Armed forces and rescue services need a four-wheeled cargo ground robot. It carries stores forward over fields and tracks, and brings seated casualties back, without a driver. An operator drives it by radio or cellular link, or sends it along a route. Crews follow on foot, strap the load down themselves, and must be able to stop the robot by hand and to push it when it is dead.

The seller is a specialist maker that deals directly with these services. It is a premium product: reliability and field repair count for more than price. The maker runs a sheet-metal and welding shop. It has no money for moulds or casting tools, and setting up a whole vehicle body on a mill is slow.

| Need | Target or limit |
|---|---|
| Volume | 100 a year |
| Payload | 250 kg, up to three seated people |
| Empty mass | at most 300 kg |
| Length, width, height | at most 1,900 x 1,200 x 850 mm |
| Load floor | at least 1,200 x 600 mm without gaps, at most 700 mm high |
| Ground clearance | at least 150 mm |
| Speed, laden, level | at least 10 km/h |
| Slopes, laden, grass | climb 20°; park on 30° without power |
| Turning, laden | on the spot, on grass and dry concrete |
| Driving time | at least 3 h at 5 km/h, laden on grass |
| Drive power | 6 kW rated |
| Supply | 51.2 V nominal, to suit the users' chargers |
| Battery change | by hand, without tools, at most 25 kg a lift |
| Towing | 3,000 N straight back, on a 28 mm pin; a 50 mm wide drawbar swings 45° each way |
| Sealing | IP65 |

The designer's answer:

## What a full load asks of each wheel

I aim for 230 kg empty, but the pieces add up to about 259 kg, an estimate still to be weighed, so I size for that. Laden, the robot weighs 509 × 9.81 = 4,990 N, or 1,250 N a wheel.

On 492 mm tyres, with a rolling resistance of 0.1 on grass, a 20° climb takes (sin 20° + 0.1 cos 20°) × 4,990 × 0.246 / 4 = 134 N m a wheel.

Turning on the spot drags all four tyres sideways. With a 1,016 mm wheelbase and an 876 mm track, each wheel needs friction × 1,250 × 0.246 × 508/671 = 233 N m times the friction, plus 14 on firm ground to 30 on soft for rolling. That makes 126 to 142 N m on soil (0.48), 200 to 216 on grass (0.8) and 270 on dry concrete (1.1). I therefore ask for 140 N m rated and 300 N m peak.

## Why nothing steers and nothing springs

Steered wheels would spare that torque. But a 492 x 170 mm tyre turned 30° sweeps 246 sin 30° + 85 cos 30° = 197 mm to each side of its middle. Inside the 1,200 mm limit that leaves a straight-sided hull 600 − 2 × 197 = 206 mm to each side of the middle. One battery drawer takes 230 mm from its door to the tips of its guide pins. So the wheels stay straight, the robot skid-steers, and the hull can be 610 mm wide.

Sprung arms would add pivots and seals at every corner. I leave the springing to balloon tyres. The price is that broken ground can put the load on two diagonal wheels for a moment, 2,500 N each on tyres rated for 150 kg. Drivers must slow down there, but that softens only the bumps, and a set route has no driver. So the robot needs tyres rated for half its laden weight, 255 kg. They may spring less, and whether they come in this size has to be found out.

## Motors that have to stand upright

Each wheel has its own 1.5 kW motor, which makes 6 kW. In line with the axle, gearbox, motor and brake would be 62 + 180 + 43 = 285 mm long. The raised tunnel under the hull leaves less than 180 mm at axle height. A right-angle gearbox stands the motor up instead, and the brake's release ends 10 mm under the hull's top edge.

At 32:1 the motor's 4.8 N m becomes 154 N m, about 140 after losses. The gearbox takes 350 N m. At 4,000 rpm the wheel turns at 125 rpm, which is 11.6 km/h.

The gearbox should see torque only. Two 35 mm taper roller bearings in a turned housing carry the wheel, and the axle's splined end floats in the gearbox. On dry concrete a sideways drag of 1.1 × 1,250 N at 246 mm gives 338 N m. A threefold bump at 54 mm adds 202. On the 35 mm section at the collar's root that is 540,000 / 4,209 = 128 MPa. In the 23 mm waist behind the spline, 300 N m makes 126 MPa of shear. Quenched and tempered 42CrMo4 yields only at several times both. But the collar's 1 mm fillet about doubles the bending stress, which reverses with every turn, so fatigue there has to be worked out before release.

Housing and gearbox share one 80 mm bore in a 15 mm drive plate. The bore and both seats are cut after welding, in one set-up, so weld distortion can't misalign them. Two cross webs at each axle tie opposite drive plates together and carry the wheels' moments from side to side.

## A folded hull with a tunnel

The hull is welded from 5052 sheet, 6 mm at the sides and mostly 4 mm elsewhere. It weighs an estimated 49 kg. Steel of the same thickness would add about 95 kg and break the mass limit. Steel of half the thickness would leave under three turns for the many tapped M4 holes.

Only the motor pods hang low, 166 mm up on skid plates with drain plugs. The belly between them clears 284 mm. Laser cutting and folding need no tools of their own at 100 a year. Flat bars are sawn, and axles, hubs and housings are turned from bar.

## The load floor is also the hatch

The deck is 18 mm birch plywood, routed. A 5 mm aluminium lid covers its opening. The lid's 24 rim screws clamp 25 mm sleeves rather than foam, so the gaskets keep their squeeze and the lid braces the hull against twist. Opening it for service is slow, though the batteries have doors of their own. Whether field repair can bear 24 screws is still a question for the buyer.

Two 30 x 25 mm bearers lie side by side under the lid and span 664 mm between the bulkheads. With the whole payload spread over that bay, 2,450 × 664 / 8 = 203,000 N mm would give 77 MPa at a tapped hole of a single bearer. A threefold bump would bring 231 MPa, more than 6063 bears, if the lid passed none of the load to its rim. The second bearer halves that to 116 MPa, which 6063-T6 bears without the lid's help, for under 3 kg more.

The 3 mm rails stand 113 mm above the deck and only fence the load. Straps hook into 18 mm eyes in the deck brackets.

## Two batteries that a person can lift

Sixteen 3.2 V, 100 Ah cells in series give 51.2 V and 5.12 kWh. As one block they would weigh about 46 kg. Two drawers of about 23 kg each stay under the lifting limit. They run on 45 kg slides, plug in blind behind guide pins, and are drawn onto their gaskets by toggle latches. Deck notches leave room for hands.

At 5 km/h on grass, 499 N × 1.39 m/s = 690 W. With 70% drive efficiency and 100 W for electronics that is 1.1 kW, or over 4 h. A single drawer would last little over 2 h. At full rated power the charge lasts under 51 minutes.

## Stopping, towing and pushing

Spring-applied brakes of 10 N m hold 320 N m at each wheel. Parked laden on 30°, the robot needs 4,990 × 0.5 × 0.246 = 614 N m. Two brakes alone would hold it at 307 each, as long as their tyres grip. Two handles on the tail release the brakes by cable. While one is pulled, an interlock keeps the drives off. With both pulled, pushing takes 499 N laden on level grass, plus the drag of gears and motors, which is to be measured before I can say how many people it needs.

One stop button stands behind the rear rail, where followers walk. With that alone, someone in front would depend on the operator's stop, so a second one, in series with it, sits on the front rail. It is above the lamps, and the rail's lower edge already hides from the camera what the button would. Only its 7 mm lead, between the window and the right lamp, may show at the edge of the picture. The button takes 98 of the 182 mm that antennas and rails leave under the length limit. A branch can press it too, and then the robot stands until someone frees it. A guard ring isn't in the model yet; the users must say if they want one.

The tow eye's pull passes into a 60 x 10 mm rib across the hull: 3,000 × 598 / 4 / 6,000 = 75 MPa, under the 105 MPa or so that 6061-T6 keeps beside a weld. The stop's bracket limits a 50 mm drawbar to about 63° on the right.

## Heat and cables

Bulkheads shut the motors' warm air away from the cells, and a fan in each motor bay blows it against the hull's skin. Resistors burn the braking energy that a full battery refuses. When they are hot, the controller slows the descent.

Outside the drawers the battery leads are 35 mm², controller leads 16 mm². All cables pass the bulkheads in grommets, and none crosses a moving joint. Two positioning antennas stand on arms behind the rear rail, clear of the load and below the rail's top.

## From weld jig to wheels

The hull is welded up from the belly, machined, then coated. Lamps, tail fittings and fans go in while it is empty. Each gearbox is lowered in and screwed to its plate from outside. The bearing unit is pushed into it, and motor and brake follow from above. Electrics, batteries, deck, lid and rails come next, wheels last. A worn bearing unit comes off outward while the gearbox stays on its own screws.

## Verdict on each target

The model that follows still has the 150 kg tyres, and they hold up its release.

- **Volume:** suits laser, brake, saw and lathe, but boring the axle seats in each welded hull is a slow set-up; not costed, which must be done before release.
- **Payload:** met at rest for the sections worked out above, and each tyre carries 127 of its 150 kg if the load is centred. On bumps the two bearers do without the lid's help, by the sum above, but the whole robot is still to be load-tested. Over broken ground the payload is missed: two tyres can get 255 kg each.
- **Empty mass:** met on the 259 kg estimate.
- **Size:** met, 1,816 x 1,076 x 731 mm over antennas, rails and the front stop button.
- **Load floor:** met. It is 714 mm wide at the notches and 631 mm high over the screw heads. Three seated people get 1,586 / 3 = 529 mm of deck each; their leg room and hold are to be tried out.
- **Clearance:** 166 mm on unloaded tyres; how much their sag takes from it under a full load is to be tested. Past 16 mm, the pods must become shallower.
- **Speed:** met, 11.6 km/h.
- **Slopes:** parking met, 614 N m of the four brakes' 1,280, where the ground gives a friction of 0.58. Climbing takes 134 of the 140 N m rated on average, but the lower wheels carry more and may have to pull more, so how long it can climb is to be tested.
- **Turning:** met on grass. Dry concrete takes 270 of the 300 N m with an even load, which leaves little for an uneven one, so it is to be tested. Both need more than rated torque, so only for moments.
- **Driving time:** over 4 h by estimate, to be tested.
- **Power and supply:** met, 6 kW and 51.2 V.
- **Battery change:** no tools needed; the 23 kg is to be weighed.
- **Towing:** met in the rib; the welds are to be load-tested. Laden on grass, the full pull takes (3,000 + 499) × 0.246 / 4 = 215 N m a wheel, above rated torque, so the drives give it only for moments. How long a tow has to last I must ask the buyer. The eye's 30 mm bore takes the pin, and the swing is 63° at the tighter side.
- **Sealing:** to be tested. The stop stations are themselves only IP65.

design.py (build123d, millimetres) builds the pieces and their assembly, and ends with product, the parts list, where each made piece names the folder of its shop programs. Its other words: bodies: what moves as one, the first standing still; joins: how the copies of a body hold; joints: a tree, each at 0 in the pose drawn; couples: gears, screws, belts and cables; rolls: how it runs on the floor; cables: drawn only; order: each copy with the way it comes from, and how far; show: about six seconds of the product at work; along: threaded on before the wire is fixed; carries: the load of its use; yearly: how many are made in a year; spec: the ratings, loads, sizes and flows of such a product; drives: what moves each axis; tools: tool points with their payload; unit: two parts of one bought reducer or screw. Part 1 of 4:

FILE: design.py
"""Skid-steered cargo ground robot. The nose points to -y, the robot's left is +x."""
import math

from build123d import *


# ---- hull
WALL, WALL_BEND = 4, 5  # hull sheet, and its inside bend radius
THIN, THIN_BEND = 3, 4  # rails, battery and brackets
THICK = 6  # the hull's sides, which carry the axles
HULL_X, HULL_Y, DECK_Z = 305, 717, 600
GASKET_T, GASKET_GAP = 5, 3.5  # foam under and over the deck, free and squeezed
HULL_TOP = DECK_Z - GASKET_GAP
INNER_X, INNER_Y = HULL_X - THICK, HULL_Y - WALL
CREASE_Z, BELLY_Z, POD_Z = 424, 284, 172
TOE_Z = POD_Z + 2.5  # where the raked plates meet the pod floors
TUNNEL_X, POD_X = 67, 185  # half widths of the arch, at the belly and at the pod floors
MID_Y, WHEELBASE, AXLE_Z = 58, 1016, 246
NOSE_RUN = 202  # how far the raked plate runs back
TAIL_RUN = 86
BULKHEAD_Y, BULKHEAD_CREASE, BULKHEAD_RUN = 332, 312, 72  # from the middle of the wheelbase
POD_Y = 488  # middle of a pod floor, from the middle of the wheelbase
SKID_W, SKID_L, DRAIN_X = 76, 140, 262
FLANGE_W, FLANGE_T = 40, 10  # flat bar round the top
GROMMET_HOLE, GROMMET_X, GROMMET_OUT, GROMMET_LOW, GROMMET_HIGH = 40, 40, 90, 440, 552
SHELF_W, SHELF_H, SHELF_Y = 144, 25, 256
FLOOR_Z = BELLY_Z + WALL + SHELF_H
WEB_Y, WEB_FOOT, WEB_TOP = 72, 225, 380  # a cross web on each side of an axle takes the wheels' moments from side to side
FAN_PLATE_L, FAN_W, FAN_T, FAN_BORE, FAN_HUB, FAN_FIX = 200, 120, 25, 116, 42, 52.5
BRACKET_L, BRACKET_W, BRACKET_ROOT, BRACKET_TIP = 120, 110, 55, 28
LASHING_D, LASHING_X, LASHING_DROP = 18, 36, 32  # straps hook into the brackets; the rails only fence the load
CLEAR = {3: 3.4, 4: 4.5, 5: 5.5, 6: 6.6, 8: 9, 10: 11, 12: 13.5}  # clearance holes

# ---- deck, lid and rails
DECK_X, DECK_Y, DECK_T, DECK_CORNER, DECK_BEVEL = 531, 793, 18, 54, 1.5
DECK_TOP = DECK_Z + DECK_T
HATCH_X, HATCH_Y = 270, 684  # the opening under the lid
NOTCH_Y, NOTCH_X, NOTCH_IN, NOTCH_OUT = 65, 357, 233, 287
HAND_W, HAND_L, HAND_X, HAND_Y = 34, 156, 504, 616
END_HAND_X, END_HAND_Y, END_HAND_W = 407, 746, 40
RAIL_HAND_L, RAIL_HAND_Y = 110, 406
DECK_SCREW_X, DECK_SCREW_Y, DECK_SCREW_PITCH = 395, 505, 66  # a pair on each bracket
LID_X, LID_Y, LID_T, LID_Z = 318, 732, 5, DECK_TOP + GASKET_GAP
LID_SCREW_X, LID_SCREW_Y, SIDE_PITCH, END_PITCH = 287, 701, 200, 110
SLEEVE_D, SLEEVE_WALL, SLEEVE_L = 16, 4, LID_Z - HULL_TOP  # the lid's screws clamp these, not the foam, and through them the lid braces the hull against twist
SLEEVE_HOLE = SLEEVE_D + 0.5
BEARER_X, BEARER_W, BEARER_L, BEARER_THREAD = 22, 30, 2 * HATCH_Y - 4, 13
SIDE_ROW = [k * SIDE_PITCH for k in range(-3, 4)]
END_ROW = [k * END_PITCH for k in range(-2, 3)]
RIM_SCREWS = [(s * LID_SCREW_X, y) for s in (-1, 1) for y in SIDE_ROW] + [(x, s * LID_SCREW_Y) for s in (-1, 1) for x in END_ROW]
BEARER_SCREWS = [(s * BEARER_X, y) for s in (-1, 1) for y in SIDE_ROW]
BRACKETS = [(a, b * DECK_SCREW_Y) for a in (-1, 1) for b in (-1, 1)]
DECK_SCREWS = [(a * DECK_SCREW_X, y + s * DECK_SCREW_PITCH / 2) for a, y in BRACKETS for s in (-1, 1)]
RAIL_L, RAIL_H, RAIL_LIP, RAIL_FOOT, SIDE_RAIL_Y = 945, 135, 20, 80, 45
SLOT_L, SLOT_W, SLOT_PITCH, ROW_PITCH, COLUMNS, FOOT_SLOT = 55, 28, 85, 40.5, 11, 50
GUSSET_X, GUSSET_L, GUSSET_H = 372, 101, 92
FOOT_X, FOOT_W, RAIL_BOLT_X, RAIL_BOLTS = 385, 32, 388, (42, 92)  # the bolts, from the rail's outer face
RAIL_SLEEVE_D, RAIL_SLEEVE_WALL = 14, 2.5  # fills the hand slot under the outer bolt
RAIL_SET = THIN + THIN_BEND  # the deck's edge ends where the rail's bend begins
RAIL_PLAY = 1  # under the deck, for coats, weld pull and swelling
RAIL_MOUTH = DECK_T + RAIL_PLAY
RAIL_Z = DECK_TOP - RAIL_MOUTH - THIN

# ---- wheels and drives
TRACK, TYRE_R, TYRE_HALF, KNOB_H, KNOB_W, KNOB_ROWS, SEAM = 876, 246, 85, 7, 19, 40, 1.5
BEAD_R, BEAD_Z, RIM_R, WELL_R, RIM_T, DISC_T = 101, 70, 118, 84, 2.5, 4  # ATV rim 8 x 5.5
STUD_PCD, STUD_KNURL, STUD_L, WHEEL_PILOT, VALVE_ANGLE = 110, 11, 28, 60, 105  # wheel face 4 x 110
PLATE_T, PLATE_LOW, PLATE_HIGH, PLATE_CLIP, PLATE_LEAD, PILOT = 15, 69, 80, 36, 0.8, 80
FACING, HOUSING_SEAT, GEARBOX_SEAT = 1, 150, 118  # both seats are faced after welding, in the set-up that bores the pilot
HOUSING_X, GEARBOX_X = HULL_X - FACING, INNER_X - PLATE_T + FACING
SINK_D, SINK_DEEP = 14, 3.5  # the gearbox's own screws lie sunk under the housing's flange
HOUSING_PCD, GEARBOX_PCD, MOTOR_PCD, BRAKE_PCD = 120, 100, 130, 90
HOUSING_D, HOUSING_T, BARREL_D, BARREL_L, SPIGOT_L = 146, 12, 78, 93, 12.5
RING_BORE, RING_CORD, RING_GROOVE, RING_DEEP = 135, 2, 2.7, 1.5  # the O-ring lies outside all ten screws
BEARING_D, BEARING_OD, BEARING_T, CUP_T, SHOULDER_D = 35, 62, 18, 14, 56  # taper roller bearing 32007
CUP_Z = (26, 62)  # the cups' backs, from the housing's seat
SEAT_D, CUP_SEAT_D = BEARING_D + 0.015, BEARING_OD - 0.06  # m5; and S7, which stays tight in aluminium at 80 C
SEAL_D, SEAL_W = 45, 8
AXLE_X, DRIVE_END_D, DRIVE_END_L, NUT_THREAD_L, COLLAR_L, HUB_SEAT_L, AXLE_NUT_D, AXLE_NUT_L = 252, 30, 44, 18, 14, 44, 20, 28
COLLAR_R = 1  # at both roots of the collar; the bearing's corner, the mud shield's bore and the hub's lead-in clear it
# The drive end floats in the gearbox like a gear coupling, 0.1 each way and half a degree: the taper bearings alone place the axle.
SPLINE_MODULE, SPLINE_TEETH, SPLINE_L, SPLINE_BACKLASH, WAIST_D, WAIST_R = 1.5, 18, 22, 0.25, 23, 3
COLLAR_Z = HOUSING_X + CUP_Z[1] + BEARING_T - AXLE_X
AXLE_L = COLLAR_Z + COLLAR_L + HUB_SEAT_L + AXLE_NUT_L
RELIEF = 3  # width of a thread's run-out groove
KEY_L, KEY_W, KEY_H, KEY_DEEP, KEY_Z = 36, 10, 8, 5, COLLAR_Z + COLLAR_L + 22  # DIN 6885
KEYWAY = 3.3
SHIELD_T = 2
HUB_X = AXLE_X + COLLAR_Z + COLLAR_L + SHIELD_T
HUB_D, HUB_T, HUB_BOSS, HUB_FACE, HUB_L = 136, 10, 56, TRACK / 2 - HUB_X, 44
HUB_WASHER = (21, 50, 6)  # DIN 6340, hardened: it bridges the hub's bore under the nut
GEARBOX_D, GEARBOX_L, BEVEL_BOX, RATIO = 115, 62, 80, 32
MOTOR_X, MOTOR_Z = GEARBOX_X - GEARBOX_L - BEVEL_BOX / 2, AXLE_Z + 86
MOTOR_FLANGE, MOTOR_FLANGE_T, MOTOR_D, MOTOR_L, MOTOR_SHAFT = 110, 12, 104, 180, 19
PHASE_Z, HALL_Z, MOTOR_PLUG = 114, 150, 78  # the motor's sockets
BRAKE_D, BRAKE_L, BRAKE_BORE, BRAKE_LEAD_Z, BRAKE_PLUG = 103, 42.8, 14, 22, 66
YOKE_PIVOT, YOKE_EYE, SHEATH_STOP = 22, 68, 48  # the brake's hand release

# ---- nose and tail
LAMP_X, LAMP_Z, LAMP_W, LAMP_H, LAMP_BASE, LAMP_DEEP, LAMP_FIX, LENS_SCREW, LED_PITCH, LED_ROW = 212, 506, 145, 133, 13, 26, 45, 59, 34, 23
FOAM_T, FOAM_GAP = 4, 2.7  # behind lamps, pane and antenna, free and squeezed
SEAL_T, SEAL_GAP = 2, 1.6  # rubber washers of the fittings, likewise
LAMP_PORT, LAMP_BOSS, LAMP_THREAD = 16, 10, 10  # its socket passes the nose, and two bosses bear on it
WINDOW_Z, WINDOW_L, WINDOW_H, PANE_L, PANE_H, PANE_T = 537, 186, 58, 198, 70, 4
BEZEL_L, BEZEL_H, BEZEL_T, BEZEL_POCKET = 214, 106, 10, PANE_T + FOAM_GAP
BEZEL_SCREWS = [(x, z) for z in (-44, 44) for x in (-81, -27, 27, 81)]
CAMERA_DROP, CAMERA_BACK, CAMERA_FIX, CAMERA_BRACKET_W = 27, 48, 12, 40
TOW_Z, TOW_L, TOW_H, TOW_T, EYE_W, EYE_REACH, EYE_BORE = 480, 136, 76, 10, 60, 120, 30  # the eye reaches out beside the stop's bracket, so that a drawbar has room to swing
TOW_PAD_L, TOW_PAD_W, TOW_PAD_T, TOW_RIB_W = 144, 80, 20, 60
TOW_BOLTS = [(x, z) for x in (-48, 48) for z in (-19, 19)]
TAIL_Z = 545
ISOLATOR_X, CHARGE_X, ANTENNA_X, RELEASE_X, RELEASE_Z = -100, 115, 195, 28, 560
ISOLATOR_D, VENT_D, CHARGE_D, ANTENNA_D, RELEASE_D, GLAND_D, STOP_GLAND_D, GNSS_D = 50, 12, 32, 16, 16, 12, 20, 20  # their threads
SEAL_BAND = 7  # a washer's outside, over its thread
ANTENNA_HEAD, GNSS_HEAD = 84, 28
SIDE_PORT_Y, SIDE_PORT_Z = 640, 535  # the vents
STOP_X, STOP_OUT, STOP_Z = -175, 150, 510  # the stop stands in the open behind the rear rail, and is struck from above
STOP_BOX, STOP_BASE_H, STOP_BOX_H, STOP_H, STOP_WALL, STOP_SCREWS = 68, 27, 53, 92, 2.5, [(-20, -27), (20, 27)]
NOSE_STOP_X, NOSE_STOP_Z, NOSE_GLAND_Z = -1.5 * SLOT_PITCH, 686, 572  # a second stop sits on the front rail, above lamps and camera; its lead leaves the nose between them
STOP_BRACKET_L, STOP_BRACKET_W, GLAND_Z = STOP_OUT + 38, 86, STOP_Z + STOP_BASE_H / 2
ARM_X, ARM_OUT, ARM_RISE, ARM_IN = 261, 187, 105, 10  # two GNSS antennas stand clear of the load, behind the rear rail
ARM_D, ARM_WALL, ARM_BEND, ARM_THREAD = 25, 3, 85, 17
TAIL_HOLES = [(ISOLATOR_X, TAIL_Z, ISOLATOR_D), (CHARGE_X, TAIL_Z, CHARGE_D), (ANTENNA_X, TAIL_Z, ANTENNA_D), (STOP_X, GLAND_Z, GLAND_D),
              *[hole for s in (-1, 1) for hole in ((s * RELEASE_X, RELEASE_Z, RELEASE_D), (s * ARM_X, TAIL_Z, ARM_D))]]

# ---- battery drawers
PACK_Y, PACK_W, PACK_H, PACK_X = 67, 316, 247, 128
PACK_PLAY = 0.5  # at each side of what goes into the tray
PACK_INSIDE = PACK_W - 2 * THIN - 2 * PACK_PLAY
DOOR_X, DOOR_W, DOOR_H, DOOR_GASKET, DOOR_BAND = 312, 390, 279, 10, 11
PORT_W, PORT_H = 343, PACK_H + 6
SLIDE_L, SLIDE_H, SLIDE_T, SLIDE_SHEET, SLIDE_X, SLIDE_Z = 250, 45, 12.7, 1.2, 310, 60  # ball-bearing slide 45 x 250
CABINET_HOLES, DRAWER_HOLES = (37, 133, 229), (35, 125, 215)  # from the slide's front end
RUNNER_FACE, RUNNER_LEG, RUNNER_TOP, LEDGE_DROP = PACK_W / 2 + SLIDE_T, 110, SLIDE_Z + 25, 5  # a gauge spaces the two runners for welding
GRIP_L, GRIP_LEG, GRIP_Z = 160, 25, 545
PACK_LID_LEG, PACK_LID_DROP, PACK_LID_SCREWS = 28, 18, (30, 154)
CELL_L, CELL_T, CELL_H, CELL_POLE, POLE_H, CELLS = 130, 37, 200, 48, 3, 8
SEPARATOR_T, LINER_T, CRUSH = 0.5, 1, 17  # no can touches another can or any metal; the door may be dented so far before it reaches one
CELL_X, CELL_Z, CELL_PITCH = DOOR_X - CRUSH - CELL_L / 2, THIN + LINER_T, CELL_T + SEPARATOR_T
STACK = CELLS * CELL_PITCH - SEPARATOR_T
CELL_BAR, CELL_BAR_THREAD, BAR_PAD_T, BAR_PAD_GAP = 12, 12, 3, 2
BAR_OFF = CELL_BAR / 2 + BAR_PAD_GAP
BAR_SPAN, BAR_LOW, BAR_HIGH = CELL_L + 2 * BAR_OFF, 24, 164
# two padded bars at each end of the cells, and two that hold them down: x, z, and the way that the pad faces
CELL_BARS = [(CELL_X + s * BAR_SPAN / 2, z, -90 * s) for s in (-1, 1) for z in (BAR_LOW, BAR_HIGH)] + [(CELL_X + x, CELL_Z + CELL_H + BAR_OFF, 180) for x in (-24, 24)]
HANDLE_W, HANDLE_EAR = 25, 1.5  # a strap on each side of the tray, above its centre of mass, under the upper bars' screws
FUSE_W, FUSE_H, FUSE_COLLAR, FUSE_WASHER = 22, 10.5, 8.2, 1.5  # terminal fuse on each battery's plus
LINK_W, LINK_T, PAD_T = 20, 2, 8
PLUG_Z, PLUG_W, PLUG_H, PLUG_FIX, PLUG_POLE = 211, 56, 40, 35, 14  # the blind-mate connector, above the floor
PIN_D, PIN_COLLAR, PIN_PLAY, PIN_L, PIN_SINK, PIN_Y = 16, 22, 2, 40, 11, 100  # the pins stand beside the plug, and enter before it
OVERRUN = 1  # the shut drawer rests on its gasket; the pins' collars stop it so much further in
BMS_Z, BMS_L, BMS_H, BMS_T, BMS_FIX = 92, 160, 90, 30, (70, 35)
# A corner toggle latch on each edge of the door: its bail reaches round the edge and draws the door inward; the gasket keeps it taut, past dead centre.
LATCH_Z, LATCH_Y, LATCH_SCREWS, LATCH_T, LATCH_PIVOT = 388, DOOR_W / 2 - 1, (-13, -44), 1.5, 8
BAIL_D, BAIL_CRANK, BAIL_LEAN, PAST_CENTRE = 3.5, 7, 30, 12  # the lean is from the drawer's way
CATCH_DROP, HOOK_H, CATCH_FIX = DOOR_X + WALL - HULL_X, 6.5, [(6, -20), (6, 20)]
HOOK_X = (LATCH_PIVOT + CATCH_DROP - HOOK_H) * math.tan(math.radians(BAIL_LEAN))
BAIL_PIN = Vector(0, 0, LATCH_PIVOT) + Vector(0, 0, BAIL_CRANK).rotate(Axis.Y, -BAIL_LEAN - PAST_CENTRE)
BAIL = Vector(HOOK_X, 0, HOOK_H - CATCH_DROP) - BAIL_PIN
LATCH_PAD_L, LATCH_PAD_W, LATCH_PAD_X, BOSS_W, BOSS_H = 54, 22, -28, 20, 56

# ---- electrics
DOCK_X, DOCK_FOOT, DOCK_LIP, DOCK_W, DOCK_FIX, DOCK_FIX_Y = 108, 60, 36, 312, 88, 130
DOCK_FLOAT = 2  # its screws' holes are so much too large: it is set to the shut drawer
DOCK_TOP = HULL_TOP - 2 * FLANGE_T - FLOOR_Z  # a stay under the side flange holds its head
STAY_L, STAY_SCREWS = INNER_X - DOCK_X, [(DOCK_X + 20, y) for y in (-10, 10)]
PANEL_W, PANEL_L, PANEL_T, SPACER_H, SPACER_D = 200, 290, 8, 12, 12
PANEL_Z = FLOOR_Z - LEDGE_DROP + WALL + SPACER_H + PANEL_T
PLUG_RISE = 12  # a socket on a cased unit
# cased units: length, width, height, fixing holes, sockets (x, y, diameter)
CONTROLLER = (140, 140, 34, [(x, y) for x in (-63, 63) for y in (-58, 58)],
              {"phase a": (-40, -5, 22), "phase b": (40, -5, 22), "hall a": (-33, -38, 12), "hall b": (33, -38, 12), "brake a": (-47, -38, 12), "brake b": (47, -38, 12),
               "plus": (-20, 45, 18), "minus": (20, 45, 18), "bus in": (-45, 55, 12), "bus out": (45, 55, 12), "brake supply": (45, 28, 12), "chopper": (-45, 28, 14), "fan": (-40, -56, 9)})
CHOPPER = (180, 100, 44, [(x, y) for x in (-83, 83) for y in (-35, 35)], {"bus": (70, 30, 14)})
CHOPPER_AT = (175, 475, 90)  # on each bulkhead, in the motor bay
CONVERTER = (110, 80, 32, [(-48, 0), (48, 0)], {"plus": (-20, 25, 12), "minus": (0, 25, 12), "out": (24, 25, 14), "enable": (-35, 25, 9)})
ROUTER = (130, 90, 30, [(x, y) for x in (-58, 58) for y in (-30, 30)], {"supply": (-35, 30, 12), "autopilot": (-35, 0, 14), "camera": (-35, -30, 14), "antenna": (30, 30, 9)})
AUTOPILOT = (96, 44, 17, [(-43, 0), (43, 0)], {"bus": (-27, 0, 10), "router": (-9, 0, 10), "left antenna": (9, 0, 9), "right antenna": (27, 0, 9)})
MAIN_FUSE = (130, 36, 28, [(-59, 0), (59, 0)], {"in": (-40, 0, 18), "out": (40, 0, 18)})
SMALL_FUSE = (66, 22, 18, [(-27, 0), (27, 0)], {"in": (-10, 0, 9), "out": (10, 0, 9)})
FUSE_BLOCK = (92, 70, 26, [(-40, 0), (40, 0)], {"in": (-14, 8, 18), "front": (-22, -20, 16), "brakes": (0, -20, 12), "rear": (22, -20, 16)})
CONTACTOR = (80, 54, 58, [(-34, 0), (34, 0)], {"in": (0, 14, 16), "out": (0, -14, 16), "coil": (-17, 0, 9)})
UNIT_FOOT, UNIT_X = 4, 168
MAIN_FUSE_AT, SMALL_FUSE_AT, CHARGE_FUSE_AT, FUSE_BLOCK_AT, CONTACTOR_AT = (-32, 26, 90), (-46, 118, 0), (30, 118, 0), (45, -98, 90), (-35, -101, 0)  # on the power panel
BAR_X, BAR_Y, BAR_W, BAR_T, BAR_PITCH, LUG_OFFSET, LUG_H = 19, 11, 20, 10, 25, 13, 24
BAR_SCREWS, BAR_FEET = [k * BAR_PITCH for k in range(-2, 3)], (-1.5 * BAR_PITCH, 1.5 * BAR_PITCH)  # the lugs' screws hold in the copper
CONTROL_L, CONTROL_W, MOUNT_H = 170, 130, 15
MOUNTS = [(x, y) for x in (-76, 36) for y in (-56, 56)]
CONTROL_Z = FLOOR_Z + MOUNT_H + WALL
AUTOPILOT_AT = (58, 0, 90)
BOARD_L, BOARD_W, BOARD_T, BOARD_CORNER, BOARD_X, STANDOFF_H = 100, 80, 1.6, 3, -28, 10
BOARD_SCREWS = [(x, y) for x in (-45, 45) for y in (-35, 35)]
BOARD_SOCKETS = {"supply": (-29, 31), "stop": (-11, 31), "coil": (7, 31), "bus": (27, 31), "right lamp": (-29, -31), "left lamp": (-11, -31), "router": (7, -31), "autopilot": (27, -31)}

ON_FLOOR = (Align.CENTER, Align.CENTER, Align.MIN)
HANGING = (Align.CENTER, Align.CENTER, Align.MAX)


# ================================================================ sketches that several pieces share
def polar(diameter, count, start=0):
    return [(diameter / 2 * math.cos(a), diameter / 2 * math.sin(a)) for a in (math.radians(start + 360 * k / count) for k in range(count))]


def spot(x, y, angle=0, z=0):
    return Location((x, y, z), (0, 0, angle))


def fixings(unit, x, y, angle=0):
    """The fixing holes of a cased unit that stands at x, y."""
    return [tuple(round(v, 3) for v in (spot(x, y, angle) * Pos(*hole)).position)[:2] for hole in unit[3]]


def bent_section(points, thick, radius):
    """Section of a folded sheet: one face runs through the points, the metal lies on its left."""
    face = [Vector(p) for p in points]
    ways = [(b - a).normalized() for a, b in zip(face, face[1:])]
    lefts = [Vector(-w.Y, w.X) for w in ways]
    mitres = [lefts[0], *[(m + n) / (1 + m.dot(n)) for m, n in zip(lefts, lefts[1:])], lefts[-1]]
    back = [p + m * thick for p, m in zip(face, mitres)]
    with BuildSketch() as section:
        Polygon(*face, *back[::-1], align=None)
        for k in range(1, len(face) - 1):
            outer, inner = (face, back) if ways[k - 1].cross(ways[k]).Z > 0 else (back, face)
            fillet(section.vertices().sort_by_distance(outer[k])[0], radius + thick)
            fillet(section.vertices().sort_by_distance(inner[k])[0], radius)
    return section.sketch


def half_section(*points):
    """Half section of a round piece about z, from (diameter, z) pairs."""
    with BuildSketch(Plane.XZ) as section:
        Polygon(*[(d / 2, z) for d, z in points], align=None)
    return section.sketch


def hexagon(flats, z=0):
    with BuildSketch(Plane.XY.offset(z)) as section:
        RegularPolygon(flats / 2, 6, major_radius=False)
    return section.sketch


def holes(diameter, places):
    """Round holes in the open sketch."""
    with Locations(*places):
        Circle(diameter / 2, mode=Mode.SUBTRACT)


def plate(length, width, thick, corner, *hole_sets):
    """A flat plate with round corners; each set of holes is (diameter, places)."""
    with BuildPart() as part:
        with BuildSketch():
            RectangleRounded(length, width, corner) if corner else Rectangle(length, width)
            for diameter, places in hole_sets:
                with Locations(*places):
                    Circle(diameter / 2, mode=Mode.SUBTRACT)
        extrude(amount=thick)
    return part.part


def ring(bore, outside, height):
    with BuildPart() as part:
        with BuildSketch():
            Circle(outside / 2)
            Circle(bore / 2, mode=Mode.SUBTRACT)
        extrude(amount=height)
    return part.part


# ================================================================ hull
AXLE_Y = (MID_Y - WHEELBASE / 2, MID_Y + WHEELBASE / 2)
BELLY_Y = BULKHEAD_Y + BULKHEAD_RUN * (BULKHEAD_CREASE - BELLY_Z) / (BULKHEAD_CREASE - POD_Z)
ARCH_RUN, ARCH_RISE = POD_X - TUNNEL_X, BELLY_Z - POD_Z
HOUSING_SCREWS, GEARBOX_SCREWS = polar(HOUSING_PCD, 6), polar(GEARBOX_PCD, 4, 45)


def rake(crease, run, z):
    """How far the inner face of a raked plate lies behind its upright's outer face, at height z."""
    drop = crease - POD_Z
    return run * (crease - z) / drop + WALL * math.hypot(run, drop) / drop


def hull_side_blank():
    """Drawn flat: x runs from nose to tail, y is the height."""
    pod = BULKHEAD_Y + BULKHEAD_RUN
    with BuildPart() as side:
        with BuildSketch() as outline:
            Polygon((-HULL_Y, HULL_TOP), (-HULL_Y, CREASE_Z), (NOSE_RUN - HULL_Y, POD_Z), (MID_Y - pod, POD_Z), (MID_Y - BELLY_Y, BELLY_Z),
                    (MID_Y + BELLY_Y, BELLY_Z), (MID_Y + pod, POD_Z), (HULL_Y - TAIL_RUN, POD_Z), (HULL_Y, CREASE_Z), (HULL_Y, HULL_TOP), align=None)
            fillet(outline.vertices().filter_by_position(Axis.Y, BELLY_Z - 1, CREASE_Z + 1), WALL + WALL_BEND)
            with Locations((PACK_Y, FLOOR_Z + PACK_H / 2)):  # the battery drawer's port
                RectangleRounded(PORT_W, PORT_H, 8, mode=Mode.SUBTRACT)
            holes(VENT_D, [(SIDE_PORT_Y, SIDE_PORT_Z)])
            holes(PILOT + 1, [(y, AXLE_Z) for y in AXLE_Y])
        extrude(amount=THICK)
    return side.part


def make_hull_side():
    """The right one; its outer face is z = 0."""
    with BuildPart() as side:
        add(hull_side_blank())
        with Locations(*[(y, AXLE_Z) for y in AXLE_Y]):
            Cylinder(HOUSING_SEAT / 2, FACING, align=ON_FLOOR, mode=Mode.SUBTRACT)
            with Locations(*HOUSING_SCREWS):
                Hole(CLEAR[10] / 2)
            with Locations(*GEARBOX_SCREWS):
                Hole(SINK_D / 2)
    return side.part


def make_left_hull_side():
    with BuildPart() as side:
        add(mirror(make_hull_side(), about=Plane.XY.offset(THICK / 2), mode=Mode.PRIVATE))
    return side.part


def cross_plate(crease, run):
    """Upright above the crease, raked toward +y below it, with the arch between the two pods."""
    slant = math.hypot(run, crease - POD_Z)
    up = Vector(0, -run, crease - POD_Z) / slant
    face = Plane((0, rake(crease, run, POD_Z), POD_Z), x_dir=(1, 0, 0), z_dir=Vector(1, 0, 0).cross(up))
    toe = Vector(0, rake(crease, run, TOE_Z), TOE_Z) + face.z_dir * WALL
    with BuildPart() as part:
        extrude(Plane.YZ * bent_section([(0, HULL_TOP), (0, crease), (toe.Y, toe.Z)], WALL, WALL_BEND), amount=INNER_X, both=True)
        with BuildSketch(face) as arch:
            Polygon((-POD_X, 0), (POD_X, 0), (TUNNEL_X, ARCH_RISE / up.Z), (-TUNNEL_X, ARCH_RISE / up.Z), align=None)
            fillet(arch.vertices().group_by(Axis.Y)[-1], WALL_BEND)
        extrude(amount=2 * WALL, both=True, mode=Mode.SUBTRACT)
    return part.part


def make_nose():
    with BuildPart() as nose:
        add(cross_plate(CREASE_Z, NOSE_RUN))
        with BuildSketch(Plane.XZ):
            with Locations((0, WINDOW_Z)):
                SlotOverall(WINDOW_L - 6, WINDOW_H - 6)
                with Locations(*BEZEL_SCREWS):
                    Circle(CLEAR[5] / 2)
            with Locations((-LAMP_X, LAMP_Z), (LAMP_X, LAMP_Z)):
                Circle(LAMP_PORT / 2)
                with Locations((-LAMP_FIX, 0), (LAMP_FIX, 0)):
                    Circle(CLEAR[5] / 2)
            with Locations((NOSE_STOP_X, NOSE_GLAND_Z)):
                Circle((GLAND_D + 0.3) / 2)
        extrude(amount=-WALL, mode=Mode.SUBTRACT)
    return nose.part


def make_tail():
    """Drawn like the nose, and turned round when it is placed"""
    with BuildPart() as tail:
        add(cross_plate(CREASE_Z, TAIL_RUN))
        with BuildSketch(Plane.XZ):
            for x, z, diameter in TAIL_HOLES:
                with Locations((-x, z)):
                    Circle((diameter + 0.3) / 2)
        extrude(amount=-WALL, mode=Mode.SUBTRACT)
    return tail.part


GROMMETS = [(s * x, z) for x, z in ((GROMMET_X, GROMMET_LOW), (GROMMET_X, GROMMET_HIGH), (GROMMET_OUT, GROMMET_HIGH)) for s in (-1, 1)]
CHOPPER_HOLES = fixings(CHOPPER, *CHOPPER_AT)


def make_bulkhead():
    """Keeps the motors' warm air from the cells; its raked legs close the pods toward the middle of the robot."""
    with BuildPart() as bulkhead:
        add(cross_plate(BULKHEAD_CREASE, BULKHEAD_RUN))
        with BuildSketch(Plane.XZ):
            with Locations(*GROMMETS):
                Circle(GROMMET_HOLE / 2)
            with Locations((-INNER_X, HULL_TOP), (INNER_X, HULL_TOP)):  # seats of the top flange
                Rectangle(2 * FLANGE_W + 0.4, 2 * FLANGE_T)
            with Locations(*CHOPPER_HOLES):
                Circle(2)
        extrude(amount=-WALL, mode=Mode.SUBTRACT)
    return bulkhead.part


def arch(length, run):
    """Two pod floors and the tunnel between them. The end plate's outer face lies at y = 0, the bulkhead's at y = length."""
    slant = math.hypot(ARCH_RUN, ARCH_RISE)
    half_bend = math.tan(math.atan2(ARCH_RISE, ARCH_RUN) / 2)
    low, high = (WALL + WALL_BEND) * half_bend, slant - WALL_BEND * half_bend  # the flat of the sloping wall
    heights = (TOE_Z, POD_Z + high * ARCH_RISE / slant)
    near = [rake(CREASE_Z, run, z) for z in heights]
    far = [length - rake(BULKHEAD_CREASE, BULKHEAD_RUN, z) for z in heights]
    with BuildPart() as part:
        extrude(Plane.XZ * bent_section([(0, BELLY_Z), (TUNNEL_X, BELLY_Z), (POD_X, POD_Z), (INNER_X, POD_Z)], WALL, WALL_BEND), amount=-length)
        with BuildSketch(Plane((POD_X, 0, POD_Z), x_dir=(-ARCH_RUN, 0, ARCH_RISE), z_dir=(-ARCH_RISE, 0, -ARCH_RUN))):
            Polygon((-slant, near[0]), (low, near[0]), (high, near[1]), (2 * slant, near[1]), (2 * slant, far[1]), (high, far[1]), (low, far[0]), (-slant, far[0]), align=None)
        extrude(amount=slant, both=True, mode=Mode.INTERSECT)
        with Locations((DRAIN_X, length + BULKHEAD_Y - POD_Y, POD_Z)):
            Cylinder(6, 4 * WALL, mode=Mode.SUBTRACT)
        mirror(about=Plane.YZ)
    return part.part


def make_front_arch():
    return arch(HULL_Y + MID_Y - BULKHEAD_Y, NOSE_RUN)


def make_rear_arch():
    return arch(HULL_Y - MID_Y - BULKHEAD_Y, TAIL_RUN)


def make_belly():
    return plate(2 * INNER_X, 2 * (BELLY_Y - WALL * BULKHEAD_RUN / (BULKHEAD_CREASE - POD_Z)), WALL, 0)


def make_skid_plate():
    return plate(SKID_W, SKID_L, THICK, 8, (10, [(DRAIN_X - HULL_X + SKID_W / 2, 0)]))  # drain M10 x 1


def drive_plate_blank(bore):
    """Spans from one axle web to the other."""
    with BuildPart() as part:
        with BuildSketch() as outline:
            with Locations((0, (PLATE_HIGH - PLATE_LOW) / 2)):
                Rectangle(2 * WEB_Y, PLATE_HIGH + PLATE_LOW)
            chamfer(outline.vertices().group_by(Axis.Y)[0], PLATE_CLIP)
            Circle(bore / 2, mode=Mode.SUBTRACT)
        extrude(amount=PLATE_T)
    return part.part


def make_drive_plate():
    """One bore centres the gearbox from inside and the bearing housing from outside"""
    with BuildPart() as part:
        add(drive_plate_blank(PILOT))
        chamfer(part.edges().filter_by(GeomType.CIRCLE).sort_by(Axis.Z)[-1], PLATE_LEAD)
        Cylinder(GEARBOX_SEAT / 2, FACING, align=ON_FLOOR, mode=Mode.SUBTRACT)
        with Locations(*HOUSING_SCREWS):
            Hole(5)
        with Locations(*[(x, y, PLATE_T) for x, y in GEARBOX_SCREWS]):
            CounterBoreHole(CLEAR[8] / 2, SINK_D / 2, SINK_DEEP)
    return part.part


def make_axle_web():
    """Stands on the arch and reaches from drive plate to drive plate; drawn flat, y is the height"""
    crown, shoulder = BELLY_Z + WALL, TUNNEL_X + WALL * math.tan(math.atan2(ARCH_RISE, ARCH_RUN) / 2)
    foot = shoulder + (crown - WEB_FOOT) * ARCH_RUN / ARCH_RISE
    half = [(shoulder, crown), (foot, WEB_FOOT), (INNER_X, WEB_FOOT), (INNER_X, WEB_TOP)]
    with BuildPart() as web:
        with BuildSketch() as outline:
            Polygon(*half, *[(-x, z) for x, z in half[::-1]], align=None)
            fillet(outline.vertices().group_by(Axis.Y)[1], WALL + WALL_BEND)
        extrude(amount=WALL)
    return web.part


FAN_SCREWS = [(a * FAN_FIX, b * FAN_FIX) for a in (-1, 1) for b in (-1, 1)]


def make_fan_plate():
    """Roofs two webs into a duct: the fan blows down on the arch, which the open air cools, and out past gearboxes and motors"""
    return plate(FAN_PLATE_L, 2 * (WEB_Y + WALL), WALL, 0, (FAN_BORE, [(0, 0)]), (4, FAN_SCREWS))


SIDE_FLANGE_HOLES = [(y, LID_SCREW_X - INNER_X + FLANGE_W / 2) for y in SIDE_ROW]
END_FLANGE_HOLES = [(x, LID_SCREW_Y - INNER_Y + FLANGE_W / 2) for x in END_ROW]


def make_side_flange():
    return plate(2 * INNER_Y, FLANGE_W, FLANGE_T, 0, (6, SIDE_FLANGE_HOLES))


def make_end_flange():
    return plate(2 * (INNER_X - FLANGE_W), FLANGE_W, FLANGE_T, 0, (6, END_FLANGE_HOLES))


def make_tow_rib():
    """Flat bar on edge: takes the trailer's pull from the tail to both sides"""
    return plate(2 * INNER_X, TOW_RIB_W, FLANGE_T, 0)


FRONT_SHELF_HOLES = fixings(CONTROLLER, 0, 0) + fixings(ROUTER, UNIT_X, 0) + [(x - UNIT_X, y) for x, y in MOUNTS]
REAR_SHELF_HOLES = fixings(CONTROLLER, 0, 0) + fixings(CONVERTER, -UNIT_X, 0) + fixings(CONVERTER, UNIT_X, 0)


def shelf(tapped):
    """Cross member of the belly, and heat spreader of what is screwed to it"""
    with BuildPart() as part:
        half = SHELF_W / 2
        extrude(Plane.YZ * bent_section([(half, -SHELF_H), (half, 0), (-half, 0), (-half, -SHELF_H)], WALL, WALL_BEND), amount=INNER_X, both=True)
        with Locations(*tapped):
            Hole(2, WALL)
    return part.part


def make_front_shelf():
    return shelf(FRONT_SHELF_HOLES)


def make_rear_shelf():
    return shelf(REAR_SHELF_HOLES)


RUNNER_HOLES = [(s * DOCK_FIX, DOCK_FIX_Y, -LEDGE_DROP) for s in (-1, 1)]
SLIDE_HOLES = [(s * (SLIDE_X - x), RUNNER_FACE, SLIDE_Z) for s in (-1, 1) for x in CABINET_HOLES]


def make_runner():
    """Its upright carries one slide of each battery, its ledge the docks"""
    section = bent_section([(RUNNER_FACE, RUNNER_TOP), (RUNNER_FACE, -LEDGE_DROP), (RUNNER_LEG, -LEDGE_DROP), (RUNNER_LEG, -SHELF_H)], WALL, WALL_BEND)
    with BuildPart() as runner:
        extrude(Plane.YZ * section, amount=INNER_X, both=True)
        with Locations(*RUNNER_HOLES, *[Location(at, (90, 0, 0)) for at in SLIDE_HOLES]):
            Hole(2, WALL)
    return runner.part


STAY_HOLES = [(x - DOCK_X - STAY_L / 2, y) for x, y in STAY_SCREWS]


def make_dock_stay():
    """Flat bar from the side flange to the dock's head"""
    return plate(STAY_L, FLANGE_W, FLANGE_T, 0, (5 + DOCK_FLOAT, STAY_HOLES))


def bracket(length, width):
    """A channel that stands out along x from a wall; its legs taper toward the tip."""
    with BuildPart() as part:
        half = width / 2
        extrude(Plane.YZ * bent_section([(half, -BRACKET_ROOT), (half, 0), (-half, 0), (-half, -BRACKET_ROOT)], WALL, WALL_BEND), amount=length)
        with BuildSketch(Plane.XZ):
            Polygon((length / 2, -BRACKET_ROOT), (length, -BRACKET_ROOT), (length, -BRACKET_TIP), align=None)
        extrude(amount=half, both=True, mode=Mode.SUBTRACT)
    return part.part


BRACKET_HOLES = [(DECK_SCREW_X - HULL_X, s * DECK_SCREW_PITCH / 2) for s in (-1, 1)]


def make_deck_bracket():
    with BuildPart() as part:
        add(bracket(BRACKET_L, BRACKET_W))
        with Locations(*BRACKET_HOLES):
            Hole(CLEAR[6] / 2, WALL)
        with Locations(Location((LASHING_X, 0, -LASHING_DROP), (90, 0, 0))):
            Hole(LASHING_D / 2)
    return part.part


STOP_HOLES = [(STOP_OUT + y, -x) for x, y in STOP_SCREWS]


def make_stop_bracket():
    with BuildPart() as part:
        add(bracket(STOP_BRACKET_L, STOP_BRACKET_W))
        with Locations(*STOP_HOLES):
            Hole(2, WALL)
    return part.part


LATCH_PAD_HOLES, BOSS_HOLES = [(x - LATCH_PAD_X, 0) for x in LATCH_SCREWS], [(0, y) for _, y in CATCH_FIX]


def make_latch_pad():
    """Welded on the door, so that no screw passes the skin."""
    return plate(LATCH_PAD_L, LATCH_PAD_W, THICK, 4, (4, LATCH_PAD_HOLES))


def make_door_boss():
    """Welded beside the door, for the catch."""
    return plate(BOSS_W, BOSS_H, THICK, 4, (4, BOSS_HOLES))


# ================================================================ deck, lid and rails
RAILS = [spot(0, -DECK_Y - RAIL_SET, 0), spot(0, DECK_Y + RAIL_SET, 180), spot(-DECK_X - RAIL_SET, SIDE_RAIL_Y, -90), spot(DECK_X + RAIL_SET, SIDE_RAIL_Y, 90)]
GUSSET_BOLTS = [tuple(round(v, 3) for v in (rail * Pos(s * RAIL_BOLT_X, RAIL_BOLTS[1])).position)[:2] for rail in RAILS for s in (-1, 1)]


def deck_outline():
    with BuildSketch() as outline:
        Rectangle(2 * DECK_X, 2 * DECK_Y)
        chamfer(outline.vertices(), DECK_CORNER)
        for s in (-1, 1):  # a seated person's legs, or a hand on the battery, pass here
            corners = [(s * NOTCH_X, NOTCH_Y - NOTCH_IN), (s * DECK_X, NOTCH_Y - NOTCH_OUT), (s * DECK_X, NOTCH_Y + NOTCH_OUT), (s * NOTCH_X, NOTCH_Y + NOTCH_IN)]
            Polygon(*corners[::s], align=None, mode=Mode.SUBTRACT)
        fillet(outline.vertices(), 8)
        RectangleRounded(2 * HATCH_X, 2 * HATCH_Y, 10, mode=Mode.SUBTRACT)
        with GridLocations(2 * HAND_X, 2 * HAND_Y, 2, 2):
            SlotOverall(HAND_L, HAND_W, rotation=90, mode=Mode.SUBTRACT)
        with GridLocations(2 * END_HAND_X, 2 * END_HAND_Y, 2, 2):
            SlotOverall(HAND_L, END_HAND_W, mode=Mode.SUBTRACT)
        with Locations((0, SIDE_RAIL_Y)):
            with GridLocations(2 * HAND_X, 2 * RAIL_HAND_Y, 2, 2):
                SlotOverall(RAIL_HAND_L, HAND_W, rotation=90, mode=Mode.SUBTRACT)
    return outline.sketch


DECK_SINK = 13.5  # for ISO 10642 M6


def make_deck():
    with BuildPart() as deck:
        extrude(deck_outline(), amount=DECK_T)
        chamfer(deck.faces().sort_by(Axis.Z)[-1].outer_wire().edges(), DECK_BEVEL)
        with Locations((0, 0, DECK_T)):
            with Locations(*RIM_SCREWS):
                Hole(SLEEVE_HOLE / 2)
            with Locations(*GUSSET_BOLTS):
                Hole(CLEAR[8] / 2)
            with Locations(*DECK_SCREWS):
                CounterSinkHole(CLEAR[6] / 2, DECK_SINK / 2, counter_sink_angle=90)
    return deck.part


def make_lid():
    return plate(2 * LID_X, 2 * LID_Y, LID_T, 10, (CLEAR[6], RIM_SCREWS + BEARER_SCREWS))


def make_deck_gasket():
    with BuildPart() as gasket:
        with BuildSketch():
            RectangleRounded(2 * HULL_X - 4, 2 * HULL_Y - 4, 4)
            RectangleRounded(2 * HATCH_X + 4, 2 * HATCH_Y + 4, 8, mode=Mode.SUBTRACT)
            holes(SLEEVE_HOLE, RIM_SCREWS)
        extrude(amount=GASKET_T)
    return gasket.part


def make_lid_gasket():
    with BuildPart() as gasket:
        with BuildSketch():
            RectangleRounded(2 * LID_X - 2, 2 * LID_Y - 2, 9)
            RectangleRounded(2 * HATCH_X + 4, 2 * HATCH_Y + 4, 8, mode=Mode.SUBTRACT)
            holes(SLEEVE_HOLE, RIM_SCREWS)
        extrude(amount=GASKET_T)
    return gasket.part


def make_lid_bearer():
    """Lies on both end flanges and both bulkheads"""
    with BuildPart() as bearer:
        Box(BEARER_W, BEARER_L, SLEEVE_L, align=HANGING)
        with Locations(*[(0, y) for y in SIDE_ROW]):
            Hole(3, BEARER_THREAD)
    return bearer.part


def make_lid_sleeve():
    return ring(SLEEVE_D - 2 * SLEEVE_WALL, SLEEVE_D, SLEEVE_L)


def make_rail_sleeve():
    return ring(RAIL_SLEEVE_D - 2 * RAIL_SLEEVE_WALL, RAIL_SLEEVE_D, RAIL_MOUTH)


def make_rail():
    """The outer face lies at y = 0; the foot reaches under the deck."""
    with BuildPart() as rail:
        extrude(Plane.YZ * bent_section([(RAIL_LIP, RAIL_H), (0, RAIL_H), (0, 0), (RAIL_FOOT, 0)], THIN, THIN_BEND), amount=RAIL_L / 2, both=True)
        with BuildSketch(Plane.XZ):
            with Locations((0, RAIL_H / 2)):
                with GridLocations(SLOT_PITCH, ROW_PITCH, COLUMNS, 3):
                    SlotOverall(SLOT_L, SLOT_W)
        extrude(amount=-THIN, mode=Mode.SUBTRACT)
        with BuildSketch():
            with Locations((0, FOOT_SLOT)):
                with GridLocations(SLOT_PITCH, 0, COLUMNS, 1):
                    SlotOverall(SLOT_L, SLOT_W)
            with Locations((-RAIL_BOLT_X, RAIL_BOLTS[0]), (RAIL_BOLT_X, RAIL_BOLTS[0])):
                Circle(CLEAR[8] / 2)
        extrude(amount=THIN, mode=Mode.SUBTRACT)
    return rail.part


def make_gusset():
    with BuildPart() as gusset:
        with BuildSketch():
            Polygon((0, 0), (GUSSET_L, 0), (GUSSET_L, THIN), (THIN, GUSSET_H), (0, GUSSET_H), align=None)
        extrude(amount=THIN)
    return gusset.part


def make_gusset_foot():
    """Lies on the deck; its outer bolt goes through a hand slot into the rail's foot."""
    return plate(GUSSET_L, FOOT_W, THICK, 2, (CLEAR[8], [(y - THIN - GUSSET_L / 2, RAIL_BOLT_X - FOOT_X) for y in RAIL_BOLTS]))


def make_stop_pad():
    """Welded on the front rail, whose slots leave no room for the stop's screws."""
    return plate(STOP_BOX, STOP_BOX, THICK, 5, (4, STOP_SCREWS))


# ================================================================ axle unit
SPIGOT_D = PILOT - 0.04
# Outlines of turned pieces are (diameter, z) pairs, with z rising.
HOUSING_BACK = [(SPIGOT_D - 1.6, -SPIGOT_L), (SPIGOT_D, 0.8 - SPIGOT_L), (SPIGOT_D, 0), (HOUSING_D - 2, 0), (HOUSING_D, 1)]
HOUSING_FRONT = [(HOUSING_D, HOUSING_T - 1), (HOUSING_D - 2, HOUSING_T), (BARREL_D + 6, HOUSING_T), (BARREL_D, HOUSING_T + 3), (BARREL_D, BARREL_L - 1), (BARREL_D - 2, BARREL_L)]
INNER_SEAT = [(BEARING_OD + 2, -SPIGOT_L), (CUP_SEAT_D, 1 - SPIGOT_L), (CUP_SEAT_D, CUP_Z[0]), (SHOULDER_D, CUP_Z[0])]
OUTER_SEAT = [(SHOULDER_D, CUP_Z[1]), (CUP_SEAT_D, CUP_Z[1]), (CUP_SEAT_D, BARREL_L - 1), (BEARING_OD + 1, BARREL_L)]


def make_bearing_housing():
    """z = 0 bears on its seat in the hull's side."""
    with BuildPart() as housing:
        revolve(half_section(*HOUSING_BACK, *HOUSING_FRONT, *OUTER_SEAT[::-1], *INNER_SEAT[::-1]), Axis.Z)
        with BuildSketch():  # the O-ring's groove
            Circle(RING_BORE / 2 + RING_GROOVE)
            Circle(RING_BORE / 2, mode=Mode.SUBTRACT)
        extrude(amount=RING_DEEP, mode=Mode.SUBTRACT)
        with Locations(*HOUSING_SCREWS):
            Hole(CLEAR[10] / 2)
    return housing.part


RING_THREAD_END, COLLAR_END, HUB_SEAT_END = DRIVE_END_L + NUT_THREAD_L, COLLAR_Z + COLLAR_L, AXLE_L - AXLE_NUT_L
FINE_PITCH, RELIEF_DEEP = 1.5, 1.2
SLIP = 0.02  # off the shaft, for a keyed seat


def axle_drive_end(stock=0):
    """Stock is what the grinder takes off the diameters that fit or seal."""
    seat, land = SEAT_D + stock, SEAL_D + stock
    return [(DRIVE_END_D - 4, 0), (DRIVE_END_D, 2), (DRIVE_END_D, DRIVE_END_L), (BEARING_D - 3, DRIVE_END_L), (BEARING_D, DRIVE_END_L + 1.5), (BEARING_D, RING_THREAD_END),
            (seat, RING_THREAD_END + RELIEF), (seat, COLLAR_Z), (land - 3.4, COLLAR_Z), (land, COLLAR_Z + 4), (land, COLLAR_END)]


def axle_hub_end(stock=0):
    hub = BEARING_D - SLIP + stock
    return [(hub, COLLAR_END), (hub, HUB_SEAT_END - 1), (hub - 2, HUB_SEAT_END), (AXLE_NUT_D, HUB_SEAT_END), (AXLE_NUT_D, AXLE_L - 1.5), (AXLE_NUT_D - 3, AXLE_L)]


def spline(root, tip, backlash=0):
    """Section of the coupling's involute teeth, 20 degrees, between two diameters."""
    pressure, pitch = math.radians(20), SPLINE_MODULE * SPLINE_TEETH
    base, step = pitch * math.cos(pressure), 360 / SPLINE_TEETH

    def flank(diameter, side, tooth):
        roll = math.acos(min(1, base / diameter))
        half = (math.pi * SPLINE_MODULE / 2 - backlash) / pitch + math.tan(pressure) - pressure - math.tan(roll) + roll
        return Vector(diameter / 2, 0).rotate(Axis.Z, tooth * step + side * math.degrees(half))

    with BuildSketch() as section:
        with BuildLine():
            for k in range(SPLINE_TEETH):
                for side in (-1, 1):
                    Line(flank(root, side, k), flank(base, side, k))
                    ThreePointArc(*[flank(diameter, side, k) for diameter in (base, (base + tip) / 2, tip)])
                ThreePointArc(*[flank(tip, side, k) for side in (-1, 0, 1)])
                ThreePointArc(flank(root, 1, k), flank(root, 0, k + 0.5), flank(root, -1, k + 1))
        make_face()
    return section.sketch


SPLINE_ROOT, SPLINE_CLEAR = SPLINE_MODULE * (SPLINE_TEETH - 2.5), SPLINE_MODULE / 2
CENTRE_D, CENTRE_DEEP = 5, 4.33  # 60 degree centre holes, for tailstock and grinder

def make_stub_axle():
    with BuildPart() as axle:
        revolve(half_section((0, CENTRE_DEEP), (CENTRE_D, 0), *axle_drive_end(), *axle_hub_end(), (CENTRE_D, AXLE_L), (0, AXLE_L - CENTRE_DEEP)), Axis.Z)
        for z in (COLLAR_Z, COLLAR_END):  # the collar's roots
            fillet(axle.edges().filter_by(GeomType.CIRCLE).filter_by_position(Axis.Z, z - 0.1, z + 0.1).sort_by(SortBy.RADIUS)[0], COLLAR_R)
        for diameter, z in ((BEARING_D, RING_THREAD_END), (AXLE_NUT_D, HUB_SEAT_END)):  # thread reliefs
            with BuildSketch(Plane.XY.offset(z)):
                Circle(diameter / 2 + 1)
                Circle(diameter / 2 - RELIEF_DEEP, mode=Mode.SUBTRACT)
            extrude(amount=RELIEF, mode=Mode.SUBTRACT)
        with BuildSketch(Plane.XZ):  # the hob runs out here
            with Locations((WAIST_D / 2, (SPLINE_L + DRIVE_END_L) / 2)):
                RectangleRounded(DRIVE_END_D, DRIVE_END_L - SPLINE_L, WAIST_R, align=(Align.MIN, Align.CENTER))
        revolve(axis=Axis.Z, mode=Mode.SUBTRACT)
        with BuildSketch():
            Circle(DRIVE_END_D)
            add(spline(SPLINE_ROOT, DRIVE_END_D + SPLINE_CLEAR, SPLINE_BACKLASH), mode=Mode.SUBTRACT)
        extrude(amount=SPLINE_L + WAIST_R, mode=Mode.SUBTRACT)
        with BuildSketch(Plane((0, BEARING_D / 2 - KEY_DEEP, KEY_Z), x_dir=(0, 0, 1), z_dir=(0, 1, 0))):
            SlotOverall(KEY_L, KEY_W)
        extrude(amount=2 * KEY_DEEP, mode=Mode.SUBTRACT)
    return axle.part


STUDS = polar(STUD_PCD, 4)
HUB_PILOT, HUB_NECK = WHEEL_PILOT - 0.2, HUB_FACE - HUB_T
HUB_BACK = [(HUB_BOSS - 2, 0), (HUB_BOSS, 1), (HUB_BOSS, HUB_NECK - 4), (HUB_BOSS + 8, HUB_NECK), (HUB_D - 2, HUB_NECK), (HUB_D, HUB_NECK + 1)]
HUB_FRONT = [(HUB_D, HUB_FACE - 1), (HUB_D - 2, HUB_FACE), (HUB_PILOT, HUB_FACE), (HUB_PILOT, HUB_L - 1), (HUB_PILOT - 2, HUB_L)]
HUB_BORE = [(BEARING_D + 2, 0), (BEARING_D, 1), (BEARING_D, HUB_L - 0.5), (BEARING_D + 1, HUB_L)]


def make_hub():
    with BuildPart() as hub:
        revolve(half_section(*HUB_BACK, *HUB_FRONT, *HUB_BORE[::-1]), Axis.Z)
        with Locations(*STUDS):
            Hole(STUD_KNURL / 2)
        Box(KEY_W, BEARING_D / 2 + KEYWAY, HUB_L, align=(Align.CENTER, Align.MIN, Align.MIN), mode=Mode.SUBTRACT)
    return hub.part


def make_mud_shield():
    return ring(BEARING_D + 2 * COLLAR_R, BARREL_D, SHIELD_T)


CUP_ANGLE, ROLLER_LEAN, APEX, ROLLER_AT, ROLLER_L, ROLLERS = 16.8, 14.9, -82.8, 94.2, 12, 20


def raceway(z, angle):
    return 2 * (z - APEX) * math.tan(math.radians(angle))


def make_bearing_cup():
    with BuildPart() as cup:
        revolve(half_section((raceway(0, CUP_ANGLE) + 0.08, 0), (BEARING_OD - 2, 0), (BEARING_OD, 1), (BEARING_OD, CUP_T), (raceway(CUP_T, CUP_ANGLE) + 0.08, CUP_T)), Axis.Z)
    return cup.part


def make_bearing_cone():
    taper, track = math.tan(math.radians(CUP_ANGLE - ROLLER_LEAN)), 2 * ROLLER_LEAN - CUP_ANGLE
    low, high = raceway(2.4, track) + 0.3, raceway(15.4, track) + 0.3
    with BuildPart() as cone:
        revolve(half_section((BEARING_D, 0), (low + 1.5, 0), (low + 1.5, 2.4), (low, 2.4), (high, 15.4), (high + 4, 15.4), (high + 4, BEARING_T), (BEARING_D + 2, BEARING_T), (BEARING_D, BEARING_T - 1)), Axis.Z)
        with Locations(*[Rot(0, 0, 360 * k / ROLLERS) * Pos(0, 0, APEX) * Rot(0, ROLLER_LEAN, 0) * Pos(0, 0, ROLLER_AT) for k in range(ROLLERS)]):
            Cone((ROLLER_AT - ROLLER_L / 2) * taper, (ROLLER_AT + ROLLER_L / 2) * taper, ROLLER_L)
    return cone.part


def make_shaft_seal():
    """The air side, with its dust lip, lies on z = 0."""
    with BuildPart() as seal:
        revolve(half_section((BEARING_OD - 1, 0), (BEARING_OD, 0.8), (BEARING_OD, 7.2), (BEARING_OD - 1, SEAL_W), (58, SEAL_W), (57, 2.2), (50, 2.2), (50, 7.6), (48.6, 7.6),
                             (SEAL_D, 5.8), (48.2, 2.2), (SEAL_D, 0.8), (SEAL_D, 0.3), (48.5, 0)), Axis.Z)
    return seal.part


def make_o_ring():
    with BuildPart() as part:
        Torus((RING_BORE + RING_CORD) / 2, RING_CORD / 2)
    return part.part


RING_NUT_H = 8


def make_ring_nut():
    with BuildPart() as nut:
        revolve(half_section((BEARING_D, 0), (44, 0), (52, 2), (52, RING_NUT_H), (BEARING_D, RING_NUT_H)), Axis.Z)
        with PolarLocations(26, 4):
            Box(4, 5, 2 * RING_NUT_H, mode=Mode.SUBTRACT)
    return nut.part


def make_hub_key():
    with BuildPart() as key:
        with BuildSketch():
            SlotOverall(KEY_L, KEY_W)
        extrude(amount=KEY_H)
    return key.part


def make_wheel_stud():
    with BuildPart() as stud:
        revolve(half_section((0, -4), (16, -4), (16, 0), (STUD_KNURL + 0.08, 0), (STUD_KNURL + 0.08, 8), (10, 9), (10, STUD_L - 1), (8, STUD_L), (0, STUD_L)), Axis.Z)
    return stud.part


def make_wheel_nut():
    with BuildPart() as nut:
        revolve(half_section((0, 0), (21, 0), (21, 1.5), (15, 3), (0, 3)), Axis.Z)
        extrude(hexagon(15), amount=10)
        Hole(5)
    return nut.part


# ================================================================ wheel
def make_tyre():
    """AT20 x 7-8 balloon tyre: rows of square dimpled knobs, with long and short bars in turn on the shoulders."""
    centre, lean = TYRE_R - KNOB_H - TYRE_HALF, math.radians(20)
    rows = ([(a, KNOB_W) for a in (14, 38)] + [(64, 30)], [(a, KNOB_W) for a in (0, 26, 49)] + [(69, 14)])  # degrees from the crown, length

    def knob(length):
        width = KNOB_W if length == KNOB_W else 14
        with BuildPart() as block:
            with BuildSketch(Plane.XY.offset(-3)):
                Rectangle(length + 2, width + 2)
            extrude(amount=KNOB_H + 2.9 if length == KNOB_W else KNOB_H + 1, taper=10)
            with Locations((0, 0, KNOB_H)):
                Box(length - 10, width - 10, 9, mode=Mode.SUBTRACT)
        return block.part

    with BuildPart() as tyre:
        with BuildSketch(Plane.XZ):
            for radius, bead, mode in ((TYRE_HALF, BEAD_Z, Mode.ADD), (TYRE_HALF - 5, BEAD_Z - 12, Mode.SUBTRACT)):
                r, z = centre - radius * math.sin(lean), radius * math.cos(lean)
                with BuildLine():
                    ThreePointArc((r, -z), (centre + radius, 0), (r, z))
                    Polyline((r, z), (RIM_R + 1, bead + 5), (RIM_R - 4, bead), (BEAD_R, bead), (BEAD_R, -bead), (RIM_R - 4, -bead), (RIM_R + 1, -bead - 5), (r, -z))
                make_face(mode=mode)
            with Locations((centre + TYRE_HALF, 0)):  # the mould's seam, round the crown
                Rectangle(SEAM, SEAM)
        revolve(axis=Axis.Z)
        blocks = {length: knob(length) for row in rows for _, length in row}
        add([Rot(0, 0, 360 * k / KNOB_ROWS) * Pos(centre, 0, 0) * Rot(0, 90 - angle, 0) * Pos(0, 0, TYRE_HALF) * blocks[length]
             for k in range(KNOB_ROWS) for across, length in rows[k % 2] for angle in sorted({across, -across})])
    return tyre.part


VALVE = Rot(0, 0, VALVE_ANGLE) * Pos((BEAD_R + WELL_R) / 2, 0, 42) * Rot(0, -math.degrees(math.atan2(12, BEAD_R - WELL_R)), 0)


def make_rim():
    """Pressed steel, with a drop centre; the disc bears on the hub at z = 0."""
    half = [(RIM_R, BEAD_Z + 7), (RIM_R - 5, BEAD_Z), (BEAD_R, BEAD_Z), (BEAD_R, 48), (WELL_R, 36)]
    with BuildPart() as rim:
        revolve(Plane.XZ * bent_section([(r, -z) for r, z in half] + half[::-1], RIM_T, 1.5), Axis.Z)
        with BuildSketch():
            Circle(WELL_R - 1)
            Circle(WHEEL_PILOT / 2, mode=Mode.SUBTRACT)
            holes(CLEAR[10], STUDS)
            holes(12, polar(STUD_PCD + 20, 4, 45))
        extrude(amount=DISC_T)
        with Locations(VALVE):
            Cylinder(5.7, 4 * RIM_T, mode=Mode.SUBTRACT)
    return rim.part


def make_valve():
    with BuildPart() as valve:
        revolve(half_section((0, -3), (15, -3), (15, 0), (11.4, 0), (11.4, RIM_T), (14, RIM_T), (13, 8), (8, 20), (7.5, 33), (9.5, 33), (9, 45), (0, 45)), Axis.Z)
    return valve.part


# ================================================================ gearbox, motor and brake
MOTOR_SCREWS, BRAKE_SCREWS = polar(MOTOR_PCD, 4, 45), polar(BRAKE_PCD, 3, 90)
ADAPTER = Plane((0, MOTOR_Z - AXLE_Z, MOTOR_X - GEARBOX_X), x_dir=(1, 0, 0), z_dir=(0, 1, 0))
ADAPTER_T, GEARBOX_THREAD = 14, 20
